Subject: Standard bin picking cell

We build automation for small foundries and machine shops, and want a standard cell of our own: a six-axis arm, a 3D camera and places for two totes. We expect to install about 120 a year. Our customers compare us with manual picking, so it should be a middle-priced product.

The first job is a cast bell crank of 160 g, with a 20 mm bore, a hub 38 mm across and 22 mm high, and arms of 66 and 88 mm. The cranks lie jumbled in a tote of 335 × 240 × 123 mm. They go into a second tote of the same kind, laid flat in a row, one every ten seconds. That tote stands at the aisle: its middle is 972 mm to the side of the arm's axis, and its table is level with our trolleys, 436 mm above the floor.

The same arm will later load machines. It needs 911 mm of reach to the wrist centre, 7 kg of payload with the gripper, and repeatability within 0.1 mm. Tools bolt to an ISO 9409-1-31.5-4-M5 flange, and need switched air and a 24 V socket close by. The foot goes on our floor plates, with four M10 threads on a 160 mm square and two 8 mm pins, 120 mm apart and 82 mm to the right of its middle.

What stands on the floor should fit in 1.4 × 1.8 m and weigh no more than 60 kg, since it goes into old buildings by hand. Coolant splashes and metal dust are normal, so the arm should reach IP54, and no cable or hose may hang outside it.

Controller, amplifiers, stop circuit and vision computer are ours, in a separate cabinet. It gives 200 V three-phase motor power, 24 V and 5 V; the site gives air at 5 bar.

## Design

**What the arm has to hold**

The worst case is 7 kg at full stretch. The grip point lies 170 mm beyond the flange and the flange 80 mm beyond the wrist centre, so the load hangs 250 mm from the wrist: 7 × 9.81 × 0.25 = 17.2 N m. At the shoulder it is 7 × 9.81 × 1.11 = 76 N m, before the arm's own weight. The crank weighs almost nothing by comparison. It sets the fingers and the cycle, while the later machine loading sets the drives.

**Splitting 911 mm**

The shoulder stands 50 mm ahead of the waist. The upper arm is 440 mm; the forearm is 420 mm with a 35 mm rise, or 421.5 mm straight. Together that is 911.5 mm. A 300 mm upper arm would need a 561 mm forearm, and the payload would then load the elbow with 56 N m instead of 46.

**Where totes and camera stand**

A camera on the wrist would use up payload, need more cable through five joints, and make the arm wait during each scan. A fixed camera scans while the arm sets a part down. It hangs from a portal 1130 mm high. The picking table is only 346 mm high, which puts the tote's floor about 685 mm below the camera. At the set-down table's height the distance would shrink to about 595 mm.

In the picking tote an upright tool reaches 865 mm from the waist; the farthest inner corner is at 832 mm. At the set-down tote it reaches only 828 mm, because the wrist must stay some 370 mm above the shoulder, and the row lies at 932 mm. There the tool leans 26°, rests the crank's eye by the floor and lets go, so the hub drops the last 30 mm or so. Upright placing of the whole row needs the table 120 mm nearer with the arm dead straight, and 150 mm nearer if it is also to lift the fingers, 21 mm deep in the bore, straight out: that leaves over 50 mm of lift.

**Forks, because cables must cross the joints**

The shoulder, elbow and bend reducers leave no bore free for cables. With one-sided joints the harness would have to pass outside. I therefore carry these links in forks: the reducer on the left, a thin ball bearing and a hollow 7075 axle on the right. The harness crosses shoulder and elbow through 42 mm bores. Waist and roll use hollow reducers, each lined with an acetal tube so that the spinning shaft cannot rub the wires.

**Six drives**

A planetary gearbox with 3 arc minutes of play would move the load about 1 mm at 1.11 m. Strain wave reducers avoid that, and each brings its own crossed roller bearing. I count as rated torque the lesser of the reducer's mean torque and three quarters of motor torque times ratio.

- Waist: 1.27 N m × 80 × 0.75 = 76 N m. The 93° swing in 1.5 s needs about 27 N m for the payload (9.4 kg m² at 2.9 rad/s²), and some more for the links.
- Shoulder: rated 140, peak 217 N m. The payload takes 76 and the links an estimated 60 or more, so nothing is spare at full stretch.
- Elbow: rated 61, peak 96 N m. The payload takes 46 and the links about 15, again the whole rating.
- Roll and bend: 0.4 × 50 × 1.2 × 0.75 = 18 N m each, against 17.2 from the payload.
- Flange: rated 9 N m, enough for 7 kg held 130 mm off its axis.

The shoulder motor sits directly on its reducer, and the pair slides through the left cheek as a cartridge. An elbow motor on its own axis would stick out sideways by most of its 112 mm length. It lies at the root of the fork instead, with a belt over 175 mm. The bend motor lies across the forearm for the same reason. Beside the hollow waist and roll units, belts keep the centre free for cables. Motors slide in slots to tighten them.

**Cast links, printed skins**

The links are hollow, with bearing seats inside. Milling them from solid would waste most of the block, and 120 sets a year do not repay die-casting tools. Sand-cast A356-T6 suits both shape and number. It asks for walls of about 4.5 mm, 1.5° of draft and 2.5 mm of stock on machined faces. Stress is low: the turret's 16 mm buttress, about 100 mm long at the deck, sees 217 000 / (16 × 100² / 6) = 8 MPa at the shoulder's peak, against a fatigue strength of about 60 MPa.

Covers carry no load and have deep curves and screw wells. They are printed in PA12 and painted, which needs no mould. Motor brackets are milled from 6061, and the motor mounts stay bare so that they earth the links. Sheet parts and gaskets are laser-cut. The portal is sawn 30 mm slotted profile; table legs are welded 35 mm steel tube under plywood tops.

**A tool that fits into the tote**

Fingers enter the crank's bore and spread. They close to within a 16.5 mm circle, which leaves about 1.8 mm all round for camera and arm errors, and each jaw keeps 1 mm of stroke when it grips. With a crank on the tote's floor, the rim is 109.5 mm above the grip point. The screw heads of the wide gripper mount are at 111 mm, so only the slim gripper and the mount's 34 mm neck go below the rim.

**Wires, air and stops**

One modular socket and one air inlet in the base serve the arm. A valve, two air outlets and a 24 V socket sit in the forearm. At the bend joint the harness makes a 350 mm coil round the axis, which winds and unwinds. A flat slip ring feeds the gripper through the flange's full turn each way. The camera cable runs in the portal's rear slots.

The waist stops at about 172° on a cast lug, shoulder and elbow on rubber just beyond their travel. The waist lug bears the drive's peak (137 000 / 63 × 5.5 / (12.5 × 9² / 6) = 71 MPa, against about 165 at yield) but not a run at top speed. The controller's limits must prevent that, and no fence may be placed by the lug.

**Building and servicing**

Assembly runs from base to flange. Dowels are pressed into the links on the bench, so their press force does not pass through a reducer's bearing. The harness goes in before the covers close. It is a wearing part, changed together with the waist and roll belts; capped 62 mm hand holes reach the inner plugs.

**Check against the brief**

- Reach 911 mm: met, 911.5 mm.
- Payload 7 kg: lifting is met, within every drive's peak, provided the supplier confirms the wrist reducers. Shoulder and elbow stand at their full rating at level reach, and roll and bend close to it, so the links' share has to be worked out from the model before release, long holding there is to be tested, and loaded moves must ramp more slowly.
- Repeatability 0.1 mm: to be tested.
- Jumbled cranks: upright reach is met, 865 against 832 mm. For cranks askew by a wall the tool must lean, and its room at the rim is still to be worked out.
- Ten seconds a part: to be tested. Planned moves take 6.3 s up to the release, leaving 3.7 s for the return.
- Laid flat in a row: missed at 972 mm, as the hub drops. A nearer table, with the set-down moves planned and timed anew, cures it, but the brief fixes that distance, so before release I need the buyer's answer: may the rest of the cell move toward the aisle, until the tote's middle is at most 972 − 150 = 822 mm from the arm's axis? The model still has it at 972 mm, with the set-down moves planned for that distance.
- Floor area 1.4 × 1.8 m: met, 1.21 × 1.58 m without cables.
- Mass 60 kg: met by estimate, at about 51 kg: 30 for the arm and 21 for all the rest.
- IP54: to be tested. The camera isn't protected: its fan draws in dust and coolant through open holes, so it needs a sealed housing.
- No cable outside the arm: met with this gripper. A tool on the forearm's air or 24 V needs a line outside, past the wrist, so the buyer must allow that or both must be led through the flange. The bend coil's life is to be tested over the whole travel, since its bends may be tight near one end.
- Flange, foot, air and 24 V: met, with four M5 on a 31.5 mm circle, anchors on 160 mm, pins at 120 and 82 mm, and outlets within about 280 mm of the flange.
- Price: not costed.

Two supply risks remain. The bend and flange reducers and the flange motor are smaller than usual for their ratings, so the supplier must confirm them. The upper arm's thick section beside the elbow motor may hold small voids, so first castings are to be cut open.

design.py (build123d, millimetres) builds the pieces and their assembly, and ends with product, the parts list, where each made piece names the folder of its shop programs. Its other words: bodies: what moves as one, the first standing still; joins: how the copies of a body hold; joints: a tree, each at 0 in the pose drawn; couples: gears, screws, belts and cables; order: each copy with the way it comes from, and how far; show: about six seconds of the product at work; stands: false if it is held, hung or bolted down; mounted: what a wall, door or bench holds; yearly: how many are made in a year; spec: the ratings, loads, sizes and flows of such a product; drives: what moves each axis; tools: tool points with their payload; harnesses: wires and cables with their ends, holds and runs, cut to length; tolerances: datums, sizes and fits that matter, by piece. Part 1 of 4:

FILE: design.py
"""Vision-guided bin picking cell: a six-axis arm of 911 reach and 7 kg payload, a 3D camera on a portal, two tables with totes."""
import math
from collections import defaultdict, namedtuple
from functools import cache

from build123d import *

# Each link has its own frame: x forward, y to the arm's left (the drive side), z up. The cables run up the right side.

# ---------------------------------------------------------------- axes
SHOULDER = (50, 330)  # J2 ahead of J1 and above the floor
UPPER_ARM = 440
ELBOW_RISE = 35  # J4 above J3
FOREARM = 420  # J3 to the wrist centre
ROLL_SEAM = 178  # J3 to the output face of J4
FORK = FOREARM - ROLL_SEAM
FLANGE = 80  # wrist centre to the tool flange
POSE = {"waist": 11, "shoulder": 2, "elbow": 0, "roll": 0, "bend": 35, "twist": 0}
TRAVEL = {"waist": (-170, 170), "shoulder": (-100, 145), "elbow": (-70, 213), "roll": (-190, 190), "bend": (-125, 125), "twist": (-360, 360)}

# ---------------------------------------------------------------- shop sizes
WALL = 4.5  # castings
SKIN = 2.5  # covers
WELL_PLAY = 0.7  # round a screw head in its well
CHEEK_GRIP, PRONG_GRIP, TINE_GRIP = 18, 19, 11  # from a side cover's seat to its screw heads
STOCK = 2.5  # on machined faces of castings
DRAFT = 1.5  # walls lean to draw from the sand
RUBBER, RUBBER_GAP = 1, 0.8  # nitrile gaskets between metal faces: free and squeezed
FOAM, FOAM_GAP = 1.5, 1  # closed-cell gaskets under the covers: free and squeezed
LEAD = 0.5  # lead-in chamfers
FIT = 0.04  # comes off a spigot that slips into its bore
PRESS = 0.02  # interference of a bearing ring or a dowel
DOWEL_PLACE = 0.02  # true position of a dowel hole to its pilot
DOWEL_FLOAT = 0.5  # each way along a dowel's slot
EDGE_BREAK = 0.3  # on cut edges that a hand meets; on castings it is milled but not drawn
FLOAT = 0.3  # end play each way of a support bearing; the reducer locates the link
PITCH = {2.5: 0.45, 3: 0.5, 4: 0.7, 5: 0.8, 6: 1, 8: 1.25, 12: 1, 24: 1.5}
TAP_DRILL = {2.5: 2.05, 3: 2.5, 4: 3.3, 5: 4.2, 6: 5, 8: 6.8, 12: 11, 24: 22.5}
CLEAR = {2.5: 2.9, 3: 3.4, 4: 4.5, 5: 5.5, 6: 6.6, 8: 9, 10: 11}
HEAD = {2.5: (4.5, 2), 3: (5.5, 2.5), 4: (7, 3), 5: (8.5, 4), 6: (10, 5), 8: (13, 6)}  # ISO 4762: diameter, key
BUTTON = {3: (5.7, 1.65, 2), 4: (7.6, 2.2, 2.5), 5: (9.5, 2.75, 3)}  # ISO 7380: diameter, height, key
O = (0, 0)


def polar(r, angle, centre=O):
    return (centre[0] + r * math.cos(math.radians(angle)), centre[1] + r * math.sin(math.radians(angle)))


def ring(pcd, count, centre=O, start=0):
    return [polar(pcd / 2, start + 360 * k / count, centre) for k in range(count)]


def grid(a, b, centre=O):
    return [(centre[0] + i * a / 2, centre[1] + j * b / 2) for i, j in ((1, -1), (1, 1), (-1, 1), (-1, -1))]


def about(centre, points):
    return [(centre[0] + x, centre[1] + y) for x, y in points]


def oblong(a, b, r, centre=O):
    """An outline is a list of arcs (x, y, radius), anticlockwise, joined by their tangents; a negative radius is hollow."""
    return [(*p, r) for p in grid(a - 2 * r, b - 2 * r, centre)]


def inset(arcs, by):
    return [(x, y, r - by) for x, y, r in arcs]


# ---------------------------------------------------------------- bought drives
# Strain wave units: the flange's lower face is z = 0, the output looks up, the input down.
Reducer = namedtuple("Reducer", "od flange pcd screws m body under depth rise out_d out_pcd out_screws out_m shaft bore tail ratio dowel dowel_at")
Dowel = namedtuple("Dowel", "name d long proud")
DOWEL, SMALL_DOWEL = Dowel("Dowel pin", 5, 10, 4.5), Dowel("Small dowel pin", 3, 8, 3.5)  # ISO 2338
DIAMOND_PIN, DIAMOND_HEAD, DIAMOND_LAND = DOWEL._replace(name="Diamond pin"), 4.98, 1  # for the shoulder cap, whose pilot and dowel hole come from two machines
WAIST_GEAR = Reducer(115, 9, 102, 12, 4, 90, 90, 27.5, 21, 76, 57, 12, 4, 42, 29, 33.5, 80, DOWEL, (30, 0))
SHOULDER_GEAR = Reducer(107, 9, 96, 10, 5, 86, 60, 4, 42, 64, 46, 8, 6, 26, 14, 3, 120, DIAMOND_PIN, (26, 0))
ELBOW_GEAR = Reducer(93, 9, 82, 8, 5, 72, 56, 6, 32, 56, 32, 8, 5, 14, 0, 28, 80, DOWEL, (23, 0))
ROLL_GEAR = Reducer(84, 7, 74, 12, 3, 64, 64, 28.5, 20, 54, 40, 12, 3, 32, 19, 35.5, 50, SMALL_DOWEL, (20, 0))
BEND_GEAR = Reducer(70, 6, 62, 8, 3, 54, 44, 2, 17, 44, 19, 9, 3, 8, 0, 12.5, 50, SMALL_DOWEL, (18, 0))
TWIST_GEAR = Reducer(58, 6, 51, 8, 3, 44, 36, 4, 18, 37, 30, 8, 2.5, 15, 8, 3, 50, SMALL_DOWEL, (-15, 0))
MOTOR_BACK, HUB_END = 8, 3  # a direct drive: from the reducer's flange to the motor's face, and the wave generator's end wall
END_SCREW = {14: 5, 8: 3}  # the thread in a motor shaft's end, by the shaft's diameter
GREASE_CAP = 16  # a stock sealing end cap shuts the bore of the J6 output over the end screw
PROUD = 4  # an output stands this far out of its housing
CORD, GROOVE = 1.5, (1.2, 2)  # the O-ring on a reducer's spigot; depth and width of its groove
PILOT = 2  # depth of the recess that centres a link on an output or a stub axle
# Servo motors: the mounting face is z = 0, the shaft points up, both sockets look along +x.
Motor = namedtuple("Motor", "frame corners stator brake encoder cap pilot pcd m shaft nose")
FLAT_MOTOR = Motor(80, 102, 46, 24, 22, 44, 70, 90, 5, 14, 29)
LONG_MOTOR = Motor(60, 78, 68, 28, 22, 44, 50, 70, 4, 14, 30)
LARGE_MOTOR = Motor(60, 78, 60, 28, 24, 44, 50, 70, 4, 14, 30)
SMALL_MOTOR = Motor(40, 52, 58, 26, 12, 36, 30, 46, 3, 8, 18)
SHORT_MOTOR = Motor(40, 52, 46, 24, 12, 36, 30, 46, 3, 8, 18)  # a robot wrist motor: short, fast, with both sockets on one side
MOTOR_SPIGOT = 2.5
# HTD belts: pitch, width, teeth of the belt, of the motor's pulley and of the reducer's
Belt = namedtuple("Belt", "pitch width teeth driver driven")
WAIST_BELT = Belt(5, 9, 66, 32, 32)
ELBOW_BELT = Belt(5, 9, 90, 20, 20)
ROLL_BELT = Belt(3, 6, 61, 30, 36)
BEND_BELT = Belt(3, 6, 92, 20, 24)
BELT_SHIFT = {3: 1.5, 5: 2}  # a motor slides this far each way in its slots, by the belt's pitch
Tooth = namedtuple("Tooth", "land back depth groove")
HTD = {3: Tooth(0.38, 0.8, 1.3, 2), 5: Tooth(0.57, 1.2, 2.2, 3)}
Bearing = namedtuple("Bearing", "bore od width stub_bore pcd screws m collar seal tight")
ARM_BEARING = Bearing(60, 78, 10, 42, 51, 6, 4, 6, 72, PRESS)  # 6812; its outer ring floats
WRIST_BEARING = Bearing(40, 52, 7, 26, 33, 4, 3, 2, 47, -FIT / 2)  # 6808; its inner ring floats
RETAINER, RETAINER_PCD = (74, 96, 2), 86  # keeps an arm bearing's outer ring in its seat: bore, outside, thickness
SIDE_GAP = 2  # between a link and the cheeks that carry it
LIP, SEAL = 3, 4  # the shoulder behind a bearing's outer ring, and the width of the shaft seal in it
TUBE_FLANGE = 1.5  # of a cable tube, shut in between a hollow reducer's output and its link


def pitch_radius(belt, teeth):
    return teeth * belt.pitch / (2 * math.pi)


def centres(belt):
    free = belt.pitch * (belt.teeth - (belt.driver + belt.driven) / 2)
    step = pitch_radius(belt, belt.driven - belt.driver)
    return (free + math.sqrt(free ** 2 - 8 * step ** 2)) / 4


# ---------------------------------------------------------------- base
FOOT, FOOT_HIGH, FOOT_CENTRE = 190, 18, (-27, 0)
ANCHORS = grid(160, 160, FOOT_CENTRE)
FOOT_PINS = [(FOOT_CENTRE[0] + s * 60, -82) for s in (1, -1)]  # two 8 H7 holes locate the arm on the floor
FOOT_RISE, BASE_BOSS = (186, 25), oblong(40, 14, 5, (-62, 122))  # the round step on the foot: diameter, height; a boss under each side of the collar
BASE_EARTH_AT, BASE_EARTH_SEAT = (34, 26), -144
BASE_REAR, BASE_TOP, BASE_DECK = -150, 140, 134
BASE_PLAN = [(2, -14, 60), (5, 0, 60), (2, 14, 60), (BASE_REAR + 4, 54, 7), (BASE_REAR + 4, -54, 7)]
COLLAR_R, COLLAR_TOP = 90, 147
WAIST_SEAT = 159.5
FOOT_RELIEFS, FOOT_RELIEF_DEEP = [oblong(96, 19, 7, (FOOT_CENTRE[0], s * 77)) for s in (1, -1)], 8  # under the step, so that it is no thicker than the foot
HATCH = [(0, 0, 51), (-61, 0, 51)]  # opening in the foot
FLOOR_PLAN, FLOOR_PLATE, HATCH_SEAT = inset(HATCH, -10.5), 2, 6
HATCH_SCREWS = [polar(56, a) for a in (-90, 0, 90)] + [polar(56, a, (-61, 0)) for a in (90, 180, 270)]
WAIST_MOTOR = (-centres(WAIST_BELT), 0)
WAIST_MOTOR_FACE, WAIST_BELT_AT = 102, 119.5
WAIST_RAILS = 44, 79
WAIST_BRACKET_SCREWS = grid(*WAIST_RAILS, WAIST_MOTOR)
WAIST_BRACKET, WAIST_BRACKET_SEAT = 6, BASE_TOP - 1
BOX_REAR, BOX_HALF = -215, 48
BOX_SCREWS = grid(106, 96, (0, 70))
SOCKET_AT, INLET_AT = (0, 44), (24, 78)
VENT_AT, VENT_SEAT = (-185, 28), 1.5 - BOX_HALF  # lets out the valve's exhaust
SOCKET_SCREWS, SOCKET_CUTOUT = grid(83, 32, SOCKET_AT), (65, 35)  # size 10 B bulkhead housing
CELLS_AT, CELL_SEAT = (-179, 80), -BOX_HALF - 1.5
CELL_LID_SCREWS = [(CELLS_AT[0] + 6, CELLS_AT[1] + s * 24) for s in (1, -1)]
CELL_PITCH, CELL_BRIDGE, CELL_LID = 15, (7, 22, 0.5), 4
BACKUP_BOARD, BACKUP_AT = (44, 60), (12, 0)
BACKUP_HOLES = grid(36, 52)
BOARD, SPACER = 1.6, 5

# ---------------------------------------------------------------- turret
SKIRT = [(-6, -28, 76), (2, 0, 72), (-6, 28, 76), (-70, 0, 72)]
SKIRT_FOOT, DECK_UNDER, DECK = 149, 179, 186
SKIRT_LUG, SKIRT_LUG_ROOT, SKIRT_LUG_OUT = oblong(68, 24, 9, (-16, 164)), 86, 111
HOOD_SEAT = 191  # the deck is thicker under the hood, where it carries the arm
WAIST_OUT = WAIST_SEAT + WAIST_GEAR.rise
WAIST_SCREW_SEAT = WAIST_OUT + 10.5
CHEEK = [(52, 337, 79), (2, 244, 54)]
CHEEK_ROOT = [(30, 188, 6), (20, 290, 44), (-108, 270, -66), (-75, 186, 6)]
CHEEK_IN, CHEEK_FLOOR, CHEEK_OUT, TURRET_HALF = 68, 74, 86, 139
CHEEK_ANGLES = [20, 100], [165, 225, 325]  # of the cover screws, round the upper and the lower arc
CHEEK_SCREWS = [polar(r - 7.5, a, (x, z)) for (x, z, r), angles in zip(CHEEK, CHEEK_ANGLES) for a in angles]
CHEEK_WELL_LIP = 125  # the screw wells are open to the side from here
CHEEK_WINDOW = (0, 215)
HOOD_NOTCH = [(*CHEEK_WINDOW, 18), (CHEEK_WINDOW[0], DECK - 10, 18)]  # cable way
EARTH_AT, EARTH_SEAT = (-27, 256), -CHEEK_FLOOR - 5
CAP_D, CAP_BORE, CAP_SEAT, CAP_FLANGE, CAP_WALL, OIL_PLUG = 130, 22, 84, 101, 5.5, 24
CAP_SCREWS = 120, 10
CAP_SEAL = 30  # bore of the O-ring that keeps the oil from the cap's friction face
HOOD = [(58, 176, 10), (4, 220, 18), (-53, 229, 4), (-134, 181, 14)]  # a low roof, a crease and a slope
HOOD_SCREWS = [(-64, 48), (-64, -48), (-108, 30), (-108, -30), (30, 41), (30, -41)]
CHEEK_PAD = oblong(26, 8, 2, (SHOULDER[0], 414))  # on top of the left cheek, for the zero mark

# ---------------------------------------------------------------- upper arm
ARM_HALF = CHEEK_IN - SIDE_GAP
ELBOW_AT = (0, UPPER_ARM)
ELBOW_BELT_LEAN = 7
ELBOW_MOTOR = polar(centres(ELBOW_BELT), 270 - ELBOW_BELT_LEAN, ELBOW_AT)
TRUNK = [(0, 0, 66), (530, 224, -500), (*ELBOW_MOTOR, 47)]
PRONG = [(*ELBOW_AT, 60), (*ELBOW_MOTOR, 50)]
PRONG_IN, PRONG_FLOOR, PRONG_SEAT, PRONG_OUT, FORK_HALF = 52, 58, 62, 70, 111
PRONG_SCREWS = [polar(54, a, ELBOW_AT) for a in (45, 135)] + [(38, 352), (-58, 362)] + [polar(44, a, ELBOW_MOTOR) for a in (195, 345)]
PRONG_WINDOW = (ELBOW_MOTOR[0], ELBOW_MOTOR[1] - 30)
PRONG_HATCH = [(*PRONG_WINDOW, 13.5), (*polar(16, 90, ELBOW_MOTOR), 20), (*polar(20, 205, ELBOW_MOTOR), 17)]  # a finger reaches the J3 plugs
ELBOW_SEAT = 63  # of the J3 reducer's flange
HAND_HOLE, ARM_HAND_HOLE = 62, (-12, 122)  # a capped hole in the right side, for the J2 plugs
ELBOW_PLATE_SCREWS = [(20, 41), (-20, 41), (37, 4), (-37, 4)]  # from the motor's axis
ELBOW_PLATE, ELBOW_BELT_AT = 5, 86
ADAPTER, ADAPTER_SPIGOT = 16, 86
ADAPTER_NEST = ADAPTER - MOTOR_BACK

# ---------------------------------------------------------------- elbow housing
ELBOW_HALF = PRONG_IN - SIDE_GAP
ELBOW_FRONT = ROLL_SEAM - PILOT - 1
ELBOW_SIDE = [(0, 0, 55), (112, 6, 40), (190, -52, -40), (230, 4, 16), (230, 66, 16), (-3, 27, 55)]
ROLL_AT = (0, ELBOW_RISE)
ROLL_SEAT = ROLL_SEAM - ROLL_GEAR.rise
BULKHEAD = ROLL_SEAT - 11
ROLL_MOTOR = (0, ELBOW_RISE - centres(ROLL_BELT))
ROLL_MOTOR_FACE, ROLL_BELT_AT, ROLL_BRACKET = 102.5, 116, 4
ROLL_POSTS, ROLL_POST_SEAT = [(28, -2), (-28, -2)], ROLL_SEAT - 5.5
ELBOW_OUT = ELBOW_SEAT + ELBOW_GEAR.flange - ELBOW_GEAR.rise
ELBOW_SCREW_SEAT = ELBOW_OUT - 7
CAP_SLOPE, CAP_OUT = 146, 48  # the elbow cap's seat: its normal from +x, its distance from J3
ELBOW_CAP_SCREWS = grid(80, 36, (0, 24))
ELBOW_PAD, ELBOW_PAD_HALF = [(120, 78.8, 3), (28, 84, 4), (22, 77, 3)], 40  # a flat on top for the user's valves and clamps
ELBOW_PAD_HOLES, ELBOW_PAD_AT = [(70, 20), (70, -20)], 85

# ---------------------------------------------------------------- forearm and wrist
NECK = [(-6, 50, 47, 14), (40, 51, 46, 13), (84, 52, 45, 12), (104.5, 58, 44.5, 12)]  # x, half width, half height, corner
BEND_AT = (FORK, 0)
TINE = [(*BEND_AT, 42), (112, 35, 9), (112, -35, 9)]  # its covers stand a little proud of the neck
TINE_IN, TINE_SEAT, TINE_OUT, FOREARM_HALF = 34, 39, 43, 62
THROAT, THROAT_BORE = FORK - 70, 47
TINE_SCREWS = grid(92, 73, (159, 0))
BEND_MOTOR = (FORK - centres(BEND_BELT), 0)
BEND_PLATE_SCREWS = [(0, 27), (0, -27)]
BEND_PLATE, BEND_BELT_AT = 3, 52.5
ROLL_SCREW_SEAT = 6
VALVE_X, VALVE_SEAT, PORT_FACE = 78, -43, -49
VALVE_PORTS, VALVE_SCREWS = [(VALVE_X, 8), (VALVE_X, -8)], [(VALVE_X, 22), (VALVE_X, -22)]
TOOL_SOCKET_AT = (44, 0)
FOREARM_HAND_HOLE = (46, 0)  # capped, in the underside
KEY_HOLE = polar(math.dist(ROLL_POSTS[0], ROLL_AT), -45)  # plugged; J4 turns it before each screw that tightens its belt
CLIP_SCREW, CLIP_ANGLE, CLIP_BORE, CLIP_REACH = (180, -14), 45, 5, 7
WRIST_HALF = TINE_IN - SIDE_GAP
WRIST_REAR, TWIST_MOTOR_FACE = -31, 38
TWIST_SEAT = TWIST_MOTOR_FACE + MOTOR_BACK
WRIST_FRONT = TWIST_MOTOR_FACE + PILOT
WRIST_SIDE = [(-27, -13, 22), (2, -10, 27), (70, -20, 13), (70, 20, 13), (2, 10, 27), (-27, 13, 22)]
BEND_OUT = TINE_SEAT + BEND_GEAR.flange - BEND_GEAR.rise
WRIST_ROOM = 24  # half width inside
WRIST_CAP_SCREWS = [(0, 27.5), (0, -27.5)]
NOSE_SCREWS = grid(49, 51)
NOSE_WELL_LIP = 51  # the screw wells are open to the side from here
TWIST_OUT = TWIST_SEAT + TWIST_GEAR.rise
NOSE_END = FLANGE - 4.5
SEAL_SHOULDER = NOSE_END - SEAL - 1
SLIP_RING_END = SEAL_SHOULDER - 0.5
LEAD_BOLT = 2  # the slip ring's leads take this one of the J6 reducer's bolt holes
LEAD_ANGLE = (LEAD_BOLT + 0.5) * 360 / TWIST_GEAR.screws
LEAD_HOLE = polar(TWIST_GEAR.pcd / 2, LEAD_ANGLE)
SLIP_KEY = 3, 26.5  # a rib in the nose keeps the slip ring's stator from turning: width, inner radius
SLIP_RING, SLIP_SOCKET = (40, 48, 56, 7), 3.8  # bore, track, outside and width; the height of its socket

# ---------------------------------------------------------------- tool: z along J6 from the flange's face
FLANGE_D, FLANGE_BORE, FLANGE_PCD = 40, 20, 31.5  # ISO 9409-1-31.5-4-M5
TOOL_D, TOOL_LONG, TOOL_FLOOR = 58, 52, 10
TOOL_SCREWS = ring(48, 4)
GRIPPER_AT = 72
GRIPPER = 30, 26, 56
GRIPPER_SCREWS, GRIPPER_PINS = [(10, 0), (-10, 0)], [(0, 9), (0, -9)]
JAW_AT, JAW_HIGH, JAW_STROKE = GRIPPER_AT + GRIPPER[2], 6, 3
JAW_SPARE = 1  # stroke that each jaw has left when its finger meets the crank's bore
JAW_X = 9 - JAW_SPARE
FINGER_LONG, FINGER_SHANK, FINGER_FOOT, FINGER_SCREWS = 46, 23, 4, [(JAW_X, 8.5), (JAW_X, -8.5)]
RIDGE, RIDGE_ANGLE = 1.5, 25  # a finger's tip bears on two ridges, which keep the crank from tilting: radius, half angle
GRIP_AT = 170
CRANK_HUB, CRANK_BORE, CRANK_HIGH = 38, 20, 22
CRANK_EYE, CRANK_FORK, CRANK_ANGLE = 66, 88, 147

# ---------------------------------------------------------------- tie brackets
TIE_SHEET, TIE_WIDE, TIE_TONGUE = 1.5, 8, 26
TIE_PLAN, TIE_SCREWS, TIE_SEAT = oblong(TIE_WIDE, 16, 2), [(0, 4), (0, -4)], 20

# ---------------------------------------------------------------- hard stops
LUG_IN, LUG_OUT, BASE_LUG, TURRET_LUG = 59.5, 66.5, 9, 8  # J1: a lug behind the base's boss meets a rib in the turret's skirt; radii and widths
RIB_LEAN, RIB_LONG = 8, 22  # the rib's flanks lean, so that they lie flat on the lug
GUSSET_WIDE, GUSSET_HIGH = 48, 29  # above the lug a gusset braces the rib against the deck
STOP_RIB = [(*polar(along, s * RIB_LEAN, (LUG_IN + 1, s * (TURRET_LUG / 2 - 1))), 1) for along, s in ((0, -1), (RIB_LONG, -1), (RIB_LONG, 1), (0, 1))]
STOP_GUSSET = [(0, DECK - GUSSET_HIGH, 0), (GUSSET_WIDE / 2, DECK, 0), (-GUSSET_WIDE / 2, DECK, 0)]
# J2: a degree past its travel the upper arm lands on two rubber pads, which lie on the buttresses of the cheeks.
BUTTRESS_IN = 52
SHOULDER_STOP = 40, 15, 12
SHOULDER_STOPS = [((49.5, 223), 50), ((-28, 236), 101.5)]  # front and rear: the middle of the seat, and the way it faces
BUTTRESS = [(49, DECK, 3), *[(*polar(s * SHOULDER_STOP[0] / 2, up - 90, polar(-3, up, at)), 3) for at, up in SHOULDER_STOPS for s in (1, -1)], (-47, DECK, 3)]
# J3: the elbow housing lands on either flank of two rubber saddles, which are keyed to a bead on the barrel of the fork.
SADDLE = [(40, 44), (54.5, 44), (60, 62), (57.5, 93), (50.5, 112), (40, 112)]  # radius and angle about the barrel's axis
SADDLE_BEAD, SADDLE_AT, SADDLE_WIDE = (5, 78), 26, 20  # the bead's radius and angle; a saddle's middle and width across the arm

# ---------------------------------------------------------------- zero marks
MARK = 3  # a drilled dot on each side of a joint; the two stand in line at the joint's zero

# ---------------------------------------------------------------- tables, totes, portal, camera
TOP = 705, 285, 22
NEAR_TABLE, NEAR_HIGH = (-55, -972), 436
FAR_TABLE, FAR_HIGH = (-727, 0), 346
TUBE, TUBE_WALL, LOOP_WIDE, LOOP_AT = 35, 1.5, 205, 218
LOOP_SCREWS = (-45, 45)
TOTE, TOTE_WALL, TOTE_RIM = (335, 240, 123), 2.5, 10
FAR_TOTE_SHIFT = 20
PROFILE, SLOT, SLOT_LIP, SLOT_ROOM, SLOT_DEEP = 30, 8.2, 2.2, 16.6, 9
PORTAL_X, PORTAL_SPAN, PORTAL_HIGH, RAIL = -730, 895, 1130, 370
CAMERA = 204, 96, 52  # along the beam, high, deep
CAMERA_BACK, CAMERA_END, CAMERA_TOP, CAMERA_SHEET = 5, 8, 3, 1.5
IMAGER_X, PROJECTOR_X, FAN_X, OPTICS_Z = (-76, 76), -8, 42, 25
CAMERA_MOUNTS = [(-70, 81), (70, 81)]
CAMERA_BOARD, CAMERA_BOARD_AT = (84, 36), (-22, 72)
CAMERA_BOARD_HOLES = grid(76, 28)
CAMERA_SOCKET_AT, CAMERA_CABLE = (42, 40), 5.5


# ================================================================ features
def level(z):
    return Plane.XY.offset(z)


def side(y):
    return Plane.XZ.offset(-y)


def station(x):
    return Plane.YZ.offset(x)


def slope(out):
    x, z = polar(1, CAP_SLOPE)
    return Plane((0, 0, 0), x_dir=(0, -1, 0), z_dir=(x, 0, z)).offset(out)


def tangents(arcs):
    """For each arc of an outline: where it begins, its middle and where it ends."""
    ways = [math.degrees(math.atan2(b[1] - a[1], b[0] - a[0]) - math.acos((a[2] - b[2]) / math.dist(a[:2], b[:2]))) for a, b in zip(arcs, arcs[1:] + arcs[:1])]
    spans = []
    for k, (x, y, r) in enumerate(arcs):
        sweep = (ways[k] - ways[k - 1]) % 360 - 360 * (r < 0)
        spans.append([polar(r, ways[k - 1] + sweep * share, (x, y)) for share in (0, 0.5, 1)])
    return spans


def outline(plane, arcs):
    if len(arcs) == 1:
        return plane * Pos(*arcs[0][:2]) * Wire.make_circle(arcs[0][2])
    spans = tangents(arcs)
    edges = []
    for arc, span, following in zip(arcs, spans, spans[1:] + spans[:1]):
        edges += [Edge.make_three_point_arc(*span)] if arc[2] else []
        edges.append(Edge.make_line(span[2], following[0]))
    return plane * Wire(edges)


def slab(on, arcs, start, end, draft=0, edge=0):
    """An outline extruded from one plane to another, with draft, and a radius round its far end."""
    way = on(end).origin - on(start).origin
    if draft:
        solid = Solid.make_loft([outline(on(start), arcs), outline(on(end), inset(arcs, way.length * math.tan(math.radians(draft))))], ruled=True)
    else:
        solid = Solid.extrude(Face(outline(on(start), arcs)), way)
    return solid.fillet(edge, solid.faces().sort_by(Axis((0, 0, 0), way))[-1].edges()) if edge else solid


def rod(on, at, d, start, end, draft=0):
    way = on(end).origin - on(start).origin
    foot = Plane(on(start).from_local_coords(at), z_dir=way)
    if draft:
        return Solid.make_cone(d / 2, d / 2 - way.length * math.tan(math.radians(draft)), way.length, foot)
    return Solid.make_cylinder(d / 2, way.length, foot)


def block(x, y, z):
    return Solid.make_box(*(abs(b - a) for a, b in (x, y, z)), Plane((min(x), min(y), min(z))))


def drawn(arcs, half, edge):
    """A cast body: a side outline drawn both ways from the parting at y = 0, with draft and rounded edges."""
    return slab(side, arcs, 0, half, DRAFT, edge).fuse(slab(side, arcs, 0, -half, DRAFT, edge))


def between(x, z, half):
    """The room between two stations and two levels, as it is drawn from the sand."""
    return drawn(oblong(x[1] - x[0], z[1] - z[0], 3, (sum(x) / 2, sum(z) / 2)), half, 0)


def crowned(half, high, corner):
    """A section whose top and bottom fall away from the parting by the draft."""
    low = high - corner - (half - corner) * math.tan(math.radians(DRAFT))
    return [(half - corner, -low, corner), (half - corner, low, corner), (0, high, 0), (corner - half, low, corner), (corner - half, -low, corner), (0, -high, 0)]


def lathe(points):
    """A section of (diameter, z), for a revolve about z."""
    return Face(Wire.make_polygon([(d / 2, 0, z) for d, z in points]))


# Machined features. Each lies on a family of planes, and runs from its mouth to its floor.
Pocket = namedtuple("Pocket", "on arcs mouth floor")
Bore = namedtuple("Bore", "on at d mouth floor fit", defaults=[False])  # a fit is H7, with a lead-in
BackFace = namedtuple("BackFace", "on at d through floor behind")  # the far side of a wall, reached through its bore
FaceGroove = namedtuple("FaceGroove", "on at d wide mouth floor")  # for an O-ring, which lies against its outer wall of diameter d
Drilled = namedtuple("Drilled", "on points d mouth floor")
Sunk = namedtuple("Sunk", "on points d mouth floor")  # counterbores and spot faces
Reamed = namedtuple("Reamed", "on points d mouth floor")
Tapped = namedtuple("Tapped", "on points m mouth floor")  # the drill goes three pitches past the thread


def drill_floor(f):
    return f.floor + math.copysign(3 * PITCH[f.m] if isinstance(f, Tapped) else 1, f.floor - f.mouth)


def removed(f):
    """What a machined feature takes away."""
    if isinstance(f, Pocket):
        return [slab(f.on, f.arcs, f.mouth, f.floor)]
    if isinstance(f, BackFace):
        return [rod(f.on, f.at, f.d, f.floor, f.behind)]
    if isinstance(f, FaceGroove):
        return [rod(f.on, f.at, f.d, f.mouth, f.floor) - rod(f.on, f.at, f.d - 2 * f.wide, f.mouth, f.floor)]
    if isinstance(f, Bore):
        bore = rod(f.on, f.at, f.d, f.mouth, f.floor)
        return [bore.fuse(rod(f.on, f.at, f.d + 2 * LEAD, f.mouth, f.mouth + math.copysign(2 * LEAD, f.floor - f.mouth), 45)) if f.fit else bore]
    if isinstance(f, Tapped):
        return [rod(f.on, p, f.m, f.mouth, f.floor).fuse(rod(f.on, p, TAP_DRILL[f.m], f.mouth, drill_floor(f))) for p in f.points]
    if isinstance(f, Reamed):
        return [rod(f.on, p, f.d, f.mouth, f.floor).fuse(rod(f.on, p, round(f.d - 0.2, 1), f.mouth, drill_floor(f))) for p in f.points]
    return [rod(f.on, p, f.d, f.mouth, f.floor) for p in f.points]


def cut(*solids):
    add(list(solids), mode=Mode.SUBTRACT)


def machine(features):
    for feature in features:
        cut(*removed(feature))


def slots(on, points, wide, belt, angle, mouth, floor):
    """Screw slots along a belt, to tighten it."""
    return [Pocket(on, [(*polar(s * BELT_SHIFT[belt.pitch], angle, p), wide / 2) for s in (1, -1)], mouth, floor) for p in points]


def zero_mark(on, at, face):
    return Sunk(on, [at], MARK, face + 1, face - 1)


def dowel_hole(gear, on, mouth, floor):
    """A pilot centres a link on its reducer's output, and one dowel, tight in the link, clocks it"""
    return Reamed(on, [gear.dowel_at], gear.dowel.d - PRESS, mouth, floor)


def dowel_slot(pin, at, mouth, floor):
    """A short radial slot: its dowel clocks the piece and leaves the centring to a pilot or another dowel"""
    angle = math.degrees(math.atan2(at[1], at[0]))
    return Pocket(level, [(*polar(s * DOWEL_FLOAT, angle, at), (pin.d + FIT) / 2) for s in (1, -1)], mouth, floor)


def flange_holes(gear, centre=O):
    return ring(gear.pcd, gear.screws, centre, 180 / gear.screws)


def output_holes(gear, centre=O):
    return ring(gear.out_pcd, gear.out_screws, centre, 180 / gear.out_screws)


def input_holes(gear):
    return ring((gear.shaft + gear.bore) / 2, 6)


def motor_holes(motor, centre=O):
    return ring(motor.pcd, 4, centre, 45)


def stub_holes(bearing):
    return ring(bearing.pcd, bearing.screws)


def stub_seat(bearing, half, wall):
    """In a link's right side: the recess, cable way and threads for its stub axle."""
    return [Bore(side, O, bearing.od + 2, -half - 2 * STOCK, -half), Bore(side, O, bearing.stub_bore, -half, -half + wall + 1),
            Bore(side, O, bearing.bore, -half, -half + PILOT, True), Tapped(side, stub_holes(bearing), bearing.m, -half + PILOT, -half + wall + 1)]


def retainer_holes(centre=O):
    return ring(RETAINER_PCD, 4, centre)


def bearing_seat(at, inner):
    """In a right cheek: the seat of the support bearing, between a lip and its retainer."""
    face = -inner - LIP - ARM_BEARING.width - FLOAT
    return [Bore(side, at, RETAINER[1] + 1, face - 3 * STOCK, face), Bore(side, at, ARM_BEARING.seal, face, 1 - inner), Bore(side, at, ARM_BEARING.od, face, FLOAT - inner - LIP, True),
            Tapped(side, retainer_holes(at), 4, face, face + 10)]


def tie_screw(window, angle):
    return polar(ARM_BEARING.pcd / 2, angle, window)


def tie_holes(window, angle):
    return [polar(y, angle + 90, tie_screw(window, angle)) for _, y in TIE_SCREWS]


# ================================================================ base
@cache
def base_form():
    x, half, (rise, high) = FOOT_CENTRE[0], FOOT / 2, FOOT_RISE
    with BuildPart() as foot:
        add(slab(level, oblong(FOOT, FOOT, 12, FOOT_CENTRE), -10, 30))
        add(drawn(oblong(FOOT, FOOT_HIGH + 7, 4, (x, FOOT_HIGH / 2 - 1)), half + 1, 0), mode=Mode.INTERSECT)
    with BuildPart() as form:
        add(slab(level, BASE_PLAN, -10, BASE_TOP + 10))
        add(slab(station, oblong(118, 132, 8, (0, 70)), BASE_REAR + 12, BASE_REAR - 10))  # rear flange
        add(between((BASE_REAR - 4.5, 105), (-4, BASE_TOP + 2), 90), mode=Mode.INTERSECT)
        add(foot.part)
        revolve(Pos(x, 0) * lathe([(0, FOOT_HIGH - 2), (rise, FOOT_HIGH - 2), (rise - 2, high - 3), (rise - 8, high), (0, high + 4)]), Axis((x, 0, 0), (0, 0, 1)))
        add([slab(side, BASE_BOSS, s * 62, s * 80, 5, 2.5) for s in (1, -1)])
        revolve(lathe([(0, 116), (120, 116), (2 * COLLAR_R, 136), (2 * COLLAR_R, COLLAR_TOP - 4), (116, COLLAR_TOP), (114, WAIST_SEAT + 1.5), (0, WAIST_SEAT + 5)]), Axis.Z)
        add(between((-LUG_OUT, -50), (BASE_TOP, WAIST_SEAT + 3), BASE_LUG / 2))  # J1 stop
    return form.part


@cache
def base_core():
    """The room inside, with its openings below, above and behind"""
    with BuildPart() as core:
        add(slab(level, inset(BASE_PLAN, WALL + 0.5), 15, BASE_DECK))
        add(block((BASE_REAR + 12, 100), (-100, 100), (0, 200)), mode=Mode.INTERSECT)
        revolve(lathe([(0, 119), (112, 119), (2 * COLLAR_R - 16, 138.5), (112, 142), (0, 142)]), Axis.Z)
        cut(block((BASE_REAR, -49), (-53, 53), (BASE_DECK, 150)))  # the deck that carries the motor bracket
        add(slab(level, HATCH, 20, -35))
        add([slab(level, relief, -10, FOOT_RELIEF_DEEP, DRAFT, 3) for relief in FOOT_RELIEFS])
        add(drawn(oblong(106, 24, 4, (FOOT_CENTRE[0], -12)), 90, 0) - base_form())  # their print
        add(rod(level, O, WAIST_GEAR.body - 2 * STOCK, 130, WAIST_SEAT + 35))
        add(slab(station, oblong(82, 106, 10, (0, 72)), BASE_REAR + 20, BASE_REAR - 35))
        cut(slab(station, oblong(24, 24, 8, (BASE_EARTH_AT[0] + 4, BASE_EARTH_AT[1] - 4)), BASE_EARTH_SEAT - 2, BASE_EARTH_SEAT + 11))  # boss for the earth screw
    return core.part


BASE_CUTS = [
    Pocket(level, oblong(300, 260, 40, (-42, 0)), -6, 0),
    Pocket(level, inset(HATCH, -11), 0, HATCH_SEAT),
    Tapped(level, HATCH_SCREWS, 4, HATCH_SEAT, HATCH_SEAT + 8.5),
    Drilled(level, ANCHORS, CLEAR[10], 0, FOOT_HIGH + 3),
    Reamed(level, FOOT_PINS, 8, 0, 10),
    Bore(level, O, 2 * LUG_OUT + 3, WAIST_SEAT + 5, WAIST_SEAT),
    Bore(level, O, WAIST_GEAR.body, WAIST_SEAT, 141, True),
    Tapped(level, flange_holes(WAIST_GEAR), 4, WAIST_SEAT, WAIST_SEAT - 12.5),
    Sunk(level, WAIST_BRACKET_SCREWS, 20, COLLAR_TOP + 2, WAIST_BRACKET_SEAT),
    *slots(level, WAIST_BRACKET_SCREWS, 6, WAIST_BELT, 0, WAIST_BRACKET_SEAT, BASE_DECK - 1),
    Pocket(station, oblong(190, 210, 35, (0, 70)), BASE_REAR - 6, BASE_REAR),
    Tapped(station, BOX_SCREWS, 4, BASE_REAR, BASE_REAR + 10),
    Sunk(station, [BASE_EARTH_AT], 18, BASE_REAR, BASE_EARTH_SEAT),
    Tapped(station, [BASE_EARTH_AT], 4, BASE_EARTH_SEAT, BASE_EARTH_SEAT + 6.5),
]
BASE_MARKS = [zero_mark(level, (COLLAR_R - 10, 0), COLLAR_TOP - 2.7)]


def make_base():
    with BuildPart() as base:
        add(base_form())
        cut(base_core())
        machine(BASE_CUTS + BASE_MARKS)
    return base.part


def make_floor_plate():
    with BuildPart() as sheet:
        add(slab(level, FLOOR_PLAN, 0, FLOOR_PLATE))
        machine([Drilled(level, HATCH_SCREWS, CLEAR[4], FLOOR_PLATE, 0), Drilled(level, about(BACKUP_AT, BACKUP_HOLES), CLEAR[3], FLOOR_PLATE, 0)])
    return sheet.part


def gasket(arcs, wide, screws, hole, thick):
    """A flat frame with an eye at each screw"""
    with BuildPart() as frame:
        add(slab(level, arcs, 0, thick))
        cut(slab(level, inset(arcs, wide), 0, thick))
        add([rod(level, p, hole + 6, 0, thick) for p in screws])
        machine([Drilled(level, screws, hole, thick, 0)])
    return frame.part


def make_floor_gasket():
    return gasket(FLOOR_PLAN, 10.5, HATCH_SCREWS, CLEAR[4], RUBBER)


BOX_FACE = BASE_REAR - RUBBER_GAP


@cache
def box_form():
    with BuildPart() as form:
        add(slab(station, oblong(2 * BOX_HALF + 2, 128, 7, (0, 70)), BOX_FACE + STOCK, BOX_REAR - STOCK, DRAFT))
        cut(slab(side, [(-164, 140, 0), (-240, 140, 0), (-240, 75, 0)], -60, 60))  # sloping roof
        add(slab(station, oblong(118, 132, 8, (0, 70)), BOX_FACE + STOCK, BOX_FACE - 7, DRAFT))
        add(slab(station, oblong(10, 60, 3, (CELL_SEAT + 2, CELLS_AT[1])), BOX_FACE, CELLS_AT[0] - 19, DRAFT))  # pad for the cell holder
    return form.part


@cache
def box_room():
    with BuildPart() as room:
        add(slab(station, inset(oblong(2 * BOX_HALF + 2, 128, 10, (0, 70)), WALL + 1.5), BOX_FACE + STOCK, BOX_REAR + 6, DRAFT, 2))
        cut(slab(side, [(-156, 140, 0), (-240, 140, 0), (-240, 68, 0)], -60, 60))
        cut(*[rod(station, p, 10, BOX_REAR + 4, BOX_REAR + 13, 5) for p in SOCKET_SCREWS])
    return room.part


BOX_CUTS = [
    Pocket(station, oblong(190, 200, 35, (0, 70)), BOX_FACE + 5, BOX_FACE),
    Drilled(station, BOX_SCREWS, CLEAR[4], BOX_FACE, BOX_FACE - 8),
    Pocket(station, oblong(160, 160, 35, (0, 50)), BOX_REAR - 5, BOX_REAR),
    Pocket(station, oblong(*SOCKET_CUTOUT, 5, SOCKET_AT), BOX_REAR, BOX_REAR + 7),
    Tapped(station, SOCKET_SCREWS, 4, BOX_REAR, BOX_REAR + 7.5),
    Tapped(station, [INLET_AT], 12, BOX_REAR, BOX_REAR + 7),
    Pocket(side, oblong(46, 76, 6, (CELLS_AT[0] - 3, CELLS_AT[1])), CELL_SEAT - 4, CELL_SEAT),
    Pocket(side, oblong(33, 33, 5, CELLS_AT), CELL_SEAT, CELL_SEAT + 9),
    Tapped(side, CELL_LID_SCREWS, 3, CELL_SEAT, CELL_SEAT + 8.5),
    Sunk(side, [VENT_AT], 18, VENT_SEAT - 4, VENT_SEAT),
    Tapped(side, [VENT_AT], 12, VENT_SEAT, VENT_SEAT + 6),
]


def make_connector_housing():
    with BuildPart() as box:
        add(box_form())
        cut(box_room())
        machine(BOX_CUTS)
    return box.part


def make_housing_gasket():
    return gasket(oblong(118, 132, 12, (0, 70)), 11.5, BOX_SCREWS, CLEAR[4], RUBBER)


def stand_off(on, points, m, seat, far, collar=1):
    """Inside a cover: room for its gasket, with a collar left at each screw to stop on the seat."""
    lifted = seat + math.copysign(FOAM_GAP, far - seat)
    cut(slab(on, oblong(1200, 1200, 0), seat, lifted).cut(*[rod(on, p, CLEAR[m] + 2 * collar, seat, lifted) for p in points]))


def foam_gasket(cover, plane):
    """Cut to a cover's rim"""
    rims = [face for face in cover.faces().filter_by(plane) if abs(plane.to_local_coords(face.center()).Z) < 0.01]
    with BuildPart() as frame:
        extrude(plane.to_local_coords(max(rims, key=lambda face: face.area)), FOAM, dir=(0, 0, 1))
    return frame.part


def make_battery_lid():
    with BuildPart() as lid:
        add(slab(level, oblong(38, 60, 5, CELLS_AT), 0, CELL_LID, edge=1))
        stand_off(level, CELL_LID_SCREWS, 3, 0, CELL_LID)
        add(slab(level, oblong(31, 31, 6, CELLS_AT), CELL_BRIDGE[2], FOAM_GAP))  # carries the bridges
        machine([Drilled(level, CELL_LID_SCREWS, CLEAR[3], CELL_LID, 0)])
    return lid.part


def make_lid_gasket():
    return foam_gasket(make_battery_lid(), level(FOAM_GAP))


def make_cell_bridge():
    """Puts two cells in series; the holder's springs press them against it"""
    return plate(oblong(*CELL_BRIDGE[:2], 2), CELL_BRIDGE[2], [])


# ================================================================ turret
def tray(arcs, start, floor, rim, screws, wide, boss):
    """A cheek: a wall with a rim, and a boss at each cover screw."""
    top = rim + math.copysign(STOCK, rim)
    with BuildPart() as recess:
        add(slab(side, inset(arcs, wide), top, floor, 2 * DRAFT, 1.5))
        cut(*[rod(side, p, boss, floor, top, DRAFT) for p in screws])
    with BuildPart() as cheek:
        add(slab(side, arcs, start, top, DRAFT))
        cut(recess.part)
    return cheek.part, recess.part


@cache
def turret_form():
    with BuildPart() as form:
        add(slab(level, SKIRT, SKIRT_FOOT - 5, DECK, 3, 6))
        flank = [(110, SKIRT_FOOT - 1.5, 0), (110, DECK - 2, 0), (CHEEK_IN - 2, DECK + 0.1, 0)]
        add(slab(station, [(0, SKIRT_FOOT - 4.5, 0), *flank, *[(-y, z, r) for y, z, r in flank[::-1]]], -160, 100), mode=Mode.INTERSECT)  # draft
        add(slab(level, inset(SKIRT, 8.5), DECK - 2, HOOD_SEAT) & block((-160, 100), (-CHEEK_IN, CHEEK_IN), (DECK - 2, HOOD_SEAT)))
        add(rod(level, O, 78, HOOD_SEAT - 2, WAIST_SCREW_SEAT + 2, 40))
        for s in (1, -1):
            cheek, recess = tray(CHEEK, s * CHEEK_IN, s * CHEEK_FLOOR, s * CHEEK_OUT, CHEEK_SCREWS, 6, 12)
            add(slab(side, CHEEK_ROOT, s * CHEEK_IN, s * (CHEEK_OUT - 2), DRAFT, 4) & slab(level, inset(SKIRT, 4), DECK_UNDER, 400))
            add(cheek)
            add(slab(side, BUTTRESS, s * BUTTRESS_IN, s * CHEEK_IN))
            cut(recess)
            add(slab(side, SKIRT_LUG, s * SKIRT_LUG_ROOT, s * SKIRT_LUG_OUT, 7, 3))
        add(slab(side, inset(CHEEK, 3), CHEEK_IN, CHEEK_OUT + STOCK) & rod(side, polar(60, 62, SHOULDER), CAP_D + 128, CHEEK_IN, TURRET_HALF, DRAFT))  # seat of the shoulder cap
        add(rod(side, SHOULDER, RETAINER[1], -CHEEK_IN, -CHEEK_IN - LIP - ARM_BEARING.width - STOCK, DRAFT))
        add(slab(side, CHEEK_PAD, CHEEK_IN, CHEEK_OUT - 1, DRAFT))
        cut(rod(side, CHEEK_WINDOW, 36, CHEEK_FLOOR + 1, BUTTRESS_IN + 8, 8))  # lightens the left buttress
        add(rod(side, tie_screw(CHEEK_WINDOW, 20), TIE_SEAT - 1, -CHEEK_IN, -CHEEK_FLOOR - 4, DRAFT))
        add(rod(side, EARTH_AT, 11, -CHEEK_IN, EARTH_SEAT - 2, DRAFT))
    return form.part


@cache
def turret_core():
    """The room under the deck and the cored openings"""
    with BuildPart() as core:
        add(slab(level, inset(SKIRT, WALL - 1), SKIRT_FOOT - 35, DECK_UNDER, 3, 4))
        add(slab(level, [(-78, -28, 14), (-78, 28, 14), (-110, 0, 16)], DECK_UNDER - 1, HOOD_SEAT - 6, 30))
        cut(rod(level, O, 92, DECK_UNDER + 1, WAIST_OUT - PILOT - 2, 20))
        cut(slab(level, STOP_RIB, SKIRT_FOOT - STOCK, DECK), slab(station, STOP_GUSSET, LUG_IN, LUG_IN + RIB_LONG))  # J1 stop
        add([slab(side, inset(SKIRT_LUG, WALL), s * SKIRT_LUG_ROOT, s * (SKIRT_LUG_OUT - WALL), 7) for s in (1, -1)])  # the lugs are hollow, so that they freeze with the skirt
        add(rod(level, O, 37, SKIRT_FOOT, DECK + 20))
        add(rod(side, SHOULDER, SHOULDER_GEAR.od - 3, 0, CHEEK_OUT + 30))
        add(rod(side, CHEEK_WINDOW, 39, -BUTTRESS_IN + 5, -CHEEK_FLOOR - 6))
    return core.part


TURRET_CUTS = [
    Pocket(level, inset(SKIRT, -40), SKIRT_FOOT - 5, SKIRT_FOOT),
    Bore(level, O, 96, WAIST_OUT - PILOT - 3, WAIST_OUT - PILOT),
    Bore(level, O, WAIST_GEAR.out_d, WAIST_OUT - PILOT, WAIST_OUT, True),
    Bore(level, O, 46, WAIST_OUT, WAIST_OUT + TUBE_FLANGE),
    Bore(level, O, 42, WAIST_OUT + TUBE_FLANGE, WAIST_SCREW_SEAT + 3, True),
    BackFace(level, O, 68, 42, WAIST_SCREW_SEAT, WAIST_SCREW_SEAT + 4),
    Drilled(level, output_holes(WAIST_GEAR), CLEAR[4], WAIST_OUT, WAIST_SCREW_SEAT),
    dowel_hole(WAIST_GEAR, level, WAIST_OUT, WAIST_OUT + 6),
    Tapped(level, HOOD_SCREWS, 4, DECK_UNDER, HOOD_SEAT + 1),
    *[cuts for s in (1, -1) for cuts in (Pocket(side, inset(CHEEK, -1.5), s * (CHEEK_OUT + 4), s * CHEEK_OUT), Tapped(side, CHEEK_SCREWS, 4, s * CHEEK_OUT, s * (CHEEK_OUT - 9)))],
    Bore(side, SHOULDER, SHOULDER_GEAR.od + 2, CHEEK_OUT, CHEEK_IN - 1),
    Bore(side, SHOULDER, CAP_D, CHEEK_OUT, CAP_SEAT, True),
    Tapped(side, ring(*CAP_SCREWS, SHOULDER), 5, CAP_SEAT, CAP_SEAT - 9),
    *bearing_seat(SHOULDER, CHEEK_IN),
    Sunk(side, [tie_screw(CHEEK_WINDOW, 20)], TIE_SEAT, -CHEEK_OUT, -CHEEK_FLOOR - 2),
    Tapped(side, tie_holes(CHEEK_WINDOW, 20), 3, -CHEEK_FLOOR - 2, -CHEEK_FLOOR + 4),
    Sunk(side, [EARTH_AT], 12, -CHEEK_OUT, EARTH_SEAT),
    Tapped(side, [EARTH_AT], 4, EARTH_SEAT, EARTH_SEAT + 6.5),
]
TURRET_MARKS = [zero_mark(station, (0, SKIRT_FOOT + 5), 73.5), zero_mark(level, (SHOULDER[0], CHEEK_IN + 5), 418)]


def make_turret():
    with BuildPart() as turret:
        add(turret_form())
        cut(turret_core())
        machine(TURRET_CUTS + TURRET_MARKS)
    return turret.part


def screw_wells(on, points, m, seat, far, outer, grip=4, collar=1):
    """Inside a cover: a pillar to the seat at each screw, with a well for its head."""
    head = seat + math.copysign(grip, far - seat)
    add([rod(on, p, HEAD[m][0] + 3.5, seat, far) & outer for p in points])
    stand_off(on, points, m, seat, far, collar)
    machine([Drilled(on, points, CLEAR[m], far, seat), Sunk(on, points, HEAD[m][0] + WELL_PLAY, far, head)])


def well_mouths(on, points, angles, m, lip, far):
    """Opens each well to the side where it runs out of a curved skin, so that its wall ends 1.5 thick"""
    r = (HEAD[m][0] + WELL_PLAY) / 2
    return [Pocket(on, [(*p, r), (*polar(2 * r, a, p), r)], far, lip) for p, a in zip(points, angles)]

def side_cover(arcs, seat, half, edge, screws, m, grip):
    """A deep cover with leaning walls and a full radius round its face."""
    s = math.copysign(1, half)
    with BuildPart() as cover:
        add(slab(side, inset(arcs, 0.5), seat, half, 2, edge))
        cut(slab(side, inset(arcs, 0.5 + SKIN), seat, half - s * SKIN, 2, edge - SKIN))
        screw_wells(side, screws, m, seat, half, slab(side, inset(arcs, 1.5), seat, half - s, 2, edge - 1), grip)
    return cover.part


def turret_cover(s):
    with BuildPart() as cover:
        add(side_cover(CHEEK, s * CHEEK_OUT, s * TURRET_HALF, 16, CHEEK_SCREWS, 4, CHEEK_GRIP))
        machine(well_mouths(side, CHEEK_SCREWS, sum(CHEEK_ANGLES, []), 4, s * CHEEK_WELL_LIP, s * TURRET_HALF))
    return cover.part


def make_left_turret_cover():
    return turret_cover(1)


def make_right_turret_cover():
    return turret_cover(-1)


def make_turret_gasket():
    return foam_gasket(make_left_turret_cover(), side(CHEEK_OUT + FOAM_GAP))


def hood_body(wall):
    with BuildPart() as hood:
        add(slab(level, inset(SKIRT, 9 + wall), HOOD_SEAT, 250, 5))
        add(slab(side, inset(HOOD, wall), FOAM_GAP - CHEEK_IN + wall, CHEEK_IN - FOAM_GAP - wall), mode=Mode.INTERSECT)
        cut(*[block((BUTTRESS[-1][0] - 5 - wall, 100), (s * (BUTTRESS_IN - FOAM_GAP - wall), s * CHEEK_OUT), (DECK, 250)) for s in (1, -1)])
    return hood.part


def make_turret_hood():
    with BuildPart() as hood:
        add(hood_body(0))
        cut(hood_body(SKIN))
        cut(slab(side, HOOD_NOTCH, -BUTTRESS_IN, -BUTTRESS_IN + 6))
        screw_wells(level, HOOD_SCREWS, 4, HOOD_SEAT, 250, hood_body(1), 9, 2.5)
    return hood.part


def make_hood_gasket():
    return foam_gasket(make_turret_hood(), level(HOOD_SEAT + FOAM_GAP))


def make_window_gasket():
    """An arch between the hood and the right buttress, round the cable way"""
    with BuildPart() as arch:
        add(slab(level, inset(HOOD_NOTCH, -5), 0, FOAM))
        cut(slab(level, HOOD_NOTCH, 0, FOAM), block((-40, 40), (0, HOOD_SEAT), (0, FOAM)))
    return arch.part


SHOULDER_OUT = ARM_HALF + ADAPTER + SHOULDER_GEAR.rise
CAP_TOP = SHOULDER_OUT + CAP_WALL
CAP_SECTION = [(CAP_BORE, CAP_TOP), (94, CAP_TOP), (100, CAP_TOP - 3), (100, CAP_FLANGE), (CAP_D - 1, CAP_FLANGE), (CAP_D - FIT, CAP_FLANGE - LEAD), (CAP_D - FIT, CAP_SEAT + LEAD), (CAP_D - 1, CAP_SEAT),
               (109, CAP_SEAT), (109, CAP_FLANGE - 4), (89, CAP_FLANGE - 4), (89, SHOULDER_OUT - PILOT), (SHOULDER_GEAR.out_d + 1, SHOULDER_OUT - PILOT), (SHOULDER_GEAR.out_d, SHOULDER_OUT - PILOT + LEAD), (SHOULDER_GEAR.out_d, SHOULDER_OUT), (CAP_BORE, SHOULDER_OUT)]
CAP_CUTS = [Drilled(level, ring(*CAP_SCREWS), CLEAR[5], CAP_SEAT, CAP_FLANGE), Drilled(level, output_holes(SHOULDER_GEAR), CLEAR[6], SHOULDER_OUT, CAP_TOP),
            dowel_hole(SHOULDER_GEAR, level, SHOULDER_OUT, CAP_TOP), Tapped(level, [O], OIL_PLUG, SHOULDER_OUT, CAP_TOP),
            FaceGroove(level, O, CAP_SEAL + 2 * CORD, GROOVE[1], SHOULDER_OUT, SHOULDER_OUT + GROOVE[0])]


def turned(section, features=()):
    with BuildPart() as piece:
        revolve(lathe(section), Axis.Z)
        machine(features)
    return piece.part


def make_shoulder_cap():
    """Joins the J2 reducer's output to the left cheek; the oil is filled to the rim of its plugged hole"""
    return turned(CAP_SECTION, CAP_CUTS)


ADAPTER_WEB = ADAPTER - SHOULDER_GEAR.depth - 0.5
ADAPTER_SECTION = [(SHOULDER_GEAR.under + 1, ADAPTER), (SHOULDER_GEAR.od, ADAPTER), (SHOULDER_GEAR.od, 0), (ADAPTER_SPIGOT - FIT, 0), (ADAPTER_SPIGOT - FIT, -3.5), (ADAPTER_SPIGOT - 1, -4),
                   (LONG_MOTOR.corners + 1, -4), (LONG_MOTOR.corners + 1, ADAPTER_NEST), (LONG_MOTOR.pilot + 1, ADAPTER_NEST), (LONG_MOTOR.pilot, ADAPTER_NEST + LEAD), (LONG_MOTOR.pilot, ADAPTER_WEB),
                   (SHOULDER_GEAR.under, ADAPTER_WEB), (SHOULDER_GEAR.under, ADAPTER - LEAD)]
ADAPTER_CUTS = [Drilled(level, flange_holes(SHOULDER_GEAR), CLEAR[5], ADAPTER, 0), Sunk(level, motor_holes(LONG_MOTOR), 8, ADAPTER, ADAPTER_WEB), Drilled(level, motor_holes(LONG_MOTOR), CLEAR[4], ADAPTER_WEB, ADAPTER_NEST)]


def make_shoulder_adapter():
    """Centres the J2 motor on its reducer, and both in the upper arm"""
    return turned(ADAPTER_SECTION, ADAPTER_CUTS)


def stub_length(b):
    return PILOT + SIDE_GAP + LIP + b.width + b.collar


def stub_section(b):
    """Its spigot has 0.2 of play, so that it lines up with the reducer before its screws are tightened."""
    end = stub_length(b)
    collar = end - b.collar + FLOAT * (b.tight < 0)
    return [(b.stub_bore + 2, end), (b.bore + 4, end), (b.bore + 4, collar), (b.bore + b.tight, collar), (b.bore + b.tight, PILOT + SIDE_GAP), (b.bore - 0.2, PILOT + LEAD),
            (b.bore - 0.2, LEAD), (b.bore - 1, 0), (b.stub_bore, 0), (b.stub_bore, end - 1)]


STUB_TIE, STUB_CLIP = tie_screw(O, 90), polar(WRIST_BEARING.pcd / 2, CLIP_ANGLE)
ARM_STUB, WRIST_STUB = stub_length(ARM_BEARING), stub_length(WRIST_BEARING)
ARM_STUB_CUTS = [Drilled(level, stub_holes(ARM_BEARING), CLEAR[4], ARM_STUB, 0), Tapped(level, tie_holes(O, 90), 3, ARM_STUB, ARM_STUB - 6)]
WRIST_STUB_CUTS = [Drilled(level, stub_holes(WRIST_BEARING), CLEAR[3], WRIST_STUB, 0), Tapped(level, [STUB_CLIP], 3, WRIST_STUB, WRIST_STUB - 6)]


def make_arm_stub_axle():
    """Hollow, for the cables at J2 and J3"""
    return turned(stub_section(ARM_BEARING), ARM_STUB_CUTS)


def make_bearing_retainer():
    bore, od, thick = RETAINER
    return plate([(0, 0, od / 2)], thick, [Bore(level, O, bore, thick, 0), Drilled(level, retainer_holes(), CLEAR[4], thick, 0)])


def make_shoulder_stop():
    return plate(oblong(*SHOULDER_STOP[:2], 2), SHOULDER_STOP[2], [])


def make_elbow_stop():
    barrel, lean = TRUNK[2][2], SADDLE_AT * math.tan(math.radians(DRAFT))
    with BuildPart() as saddle:
        with BuildSketch():
            Polygon(*[polar(*corner) for corner in SADDLE], align=None)
            Circle(barrel - lean, mode=Mode.SUBTRACT)
            with Locations(polar(barrel, SADDLE_BEAD[1])):
                Circle(SADDLE_BEAD[0] - lean, mode=Mode.SUBTRACT)
        extrude(amount=SADDLE_WIDE)
    return saddle.part


def make_wrist_stub_axle():
    return turned(stub_section(WRIST_BEARING), WRIST_STUB_CUTS)


def tube_section(gear, head, head_long, long, nose):
    """Lines the spinning bore of a hollow reducer; its head is pressed into the link, and its flange shut in"""
    od, bore = gear.bore - 2, gear.bore - 5
    return [(bore + 2, head_long + nose), (od, head_long + nose), (od, head_long), (head - 1, head_long), (head + 0.08, head_long - LEAD), (head + 0.08, TUBE_FLANGE), (head + 3, TUBE_FLANGE),
            (head + 3, 0.1), (od, 0.1), (od, -long), (bore + 2, -long), (bore, 1 - long), (bore, head_long + nose - 1)]


WAIST_TUBE = tube_section(WAIST_GEAR, 42, WAIST_SCREW_SEAT - WAIST_OUT, 69, 3)
ROLL_TUBE = tube_section(ROLL_GEAR, 30, ROLL_SCREW_SEAT, 72, 12)


def make_waist_cable_tube():
    return turned(WAIST_TUBE)


ROLL_TUBE_CUTS = [Pocket(level, oblong(40, 20, 4, (0, 8)), ROLL_SCREW_SEAT + 12, ROLL_SCREW_SEAT + 2)]  # leaves a trough to tie the harness to


def make_roll_cable_tube():
    return turned(ROLL_TUBE, ROLL_TUBE_CUTS)


WAIST_BRACKET_HIGH = BASE_DECK - WAIST_MOTOR_FACE
WAIST_BRACKET_PLAN = [(42, -37, 8), (58, -4, 7), (58, 4, 7), (42, 37, 8), (-33, 37, 8), (-33, -37, 8)]
WAIST_TIE = (-WAIST_MOTOR[0] - ARM_BEARING.pcd / 2, 0)
WAIST_BRACKET_CUTS = [
    Pocket(level, oblong(180, 68, 10), WAIST_BRACKET_HIGH, WAIST_BRACKET),
    Pocket(level, oblong(60, 130, 10, (58, 0)), WAIST_BRACKET_HIGH, WAIST_BRACKET),
    Pocket(level, oblong(30, 130, 10, (-43, 0)), WAIST_BRACKET_HIGH, WAIST_BRACKET),
    Bore(level, O, FLAT_MOTOR.pilot, 0, MOTOR_SPIGOT + 0.5, True),
    Bore(level, O, 60, WAIST_BRACKET, 0),
    Tapped(level, grid(*WAIST_RAILS), 5, WAIST_BRACKET_HIGH, WAIST_BRACKET_HIGH - 12),
    Drilled(level, motor_holes(FLAT_MOTOR), CLEAR[5], 0, WAIST_BRACKET),
    Tapped(level, about(WAIST_TIE, TIE_SCREWS), 3, 0, 7),
]


def plate(plan, high, features):
    with BuildPart() as piece:
        add(slab(level, plan, 0, high))
        machine(features)
    return piece.part


def make_waist_motor_bracket():
    return plate(WAIST_BRACKET_PLAN, WAIST_BRACKET_HIGH, WAIST_BRACKET_CUTS)


def pulley_section(belt, gear, face):
    """A pulley for a hollow input: it centres on the shaft's end, which lies at z = face"""
    od = 2 * (pitch_radius(belt, belt.driven) - HTD[belt.pitch].land)
    hub = math.ceil(od) + 3
    return [(gear.shaft + 1, face + 3), (hub, face + 3), (hub, face - 1.5), (od, face - 1.5), (od, 0), (gear.bore, 0), (gear.bore, face), (gear.shaft, face), (gear.shaft, face + 3 - LEAD)]


def grooves(belt, teeth, start, end):
    tooth = HTD[belt.pitch]
    root = pitch_radius(belt, teeth) - tooth.land - tooth.depth + tooth.groove / 2
    return [Pocket(level, [(*polar(r, 360 * k / teeth), tooth.groove / 2) for r in (root, root + tooth.groove)], start, end) for k in range(teeth)]


def pulley_cuts(belt, gear, face):
    return [*grooves(belt, belt.driven, 0, face - 1.5), Drilled(level, input_holes(gear), CLEAR[3], 0, face)]


WAIST_PULLEY_FACE, ROLL_PULLEY_FACE = 12, 10.5
WAIST_PULLEY, ROLL_PULLEY = (WAIST_BELT, WAIST_GEAR, WAIST_PULLEY_FACE), (ROLL_BELT, ROLL_GEAR, ROLL_PULLEY_FACE)


def make_waist_pulley():
    return turned(pulley_section(*WAIST_PULLEY), pulley_cuts(*WAIST_PULLEY))


def make_roll_pulley():
    return turned(pulley_section(*ROLL_PULLEY), pulley_cuts(*ROLL_PULLEY))


TIE_FOOT = ARM_BEARING.pcd / 2 - 8  # from its screws to the tongue
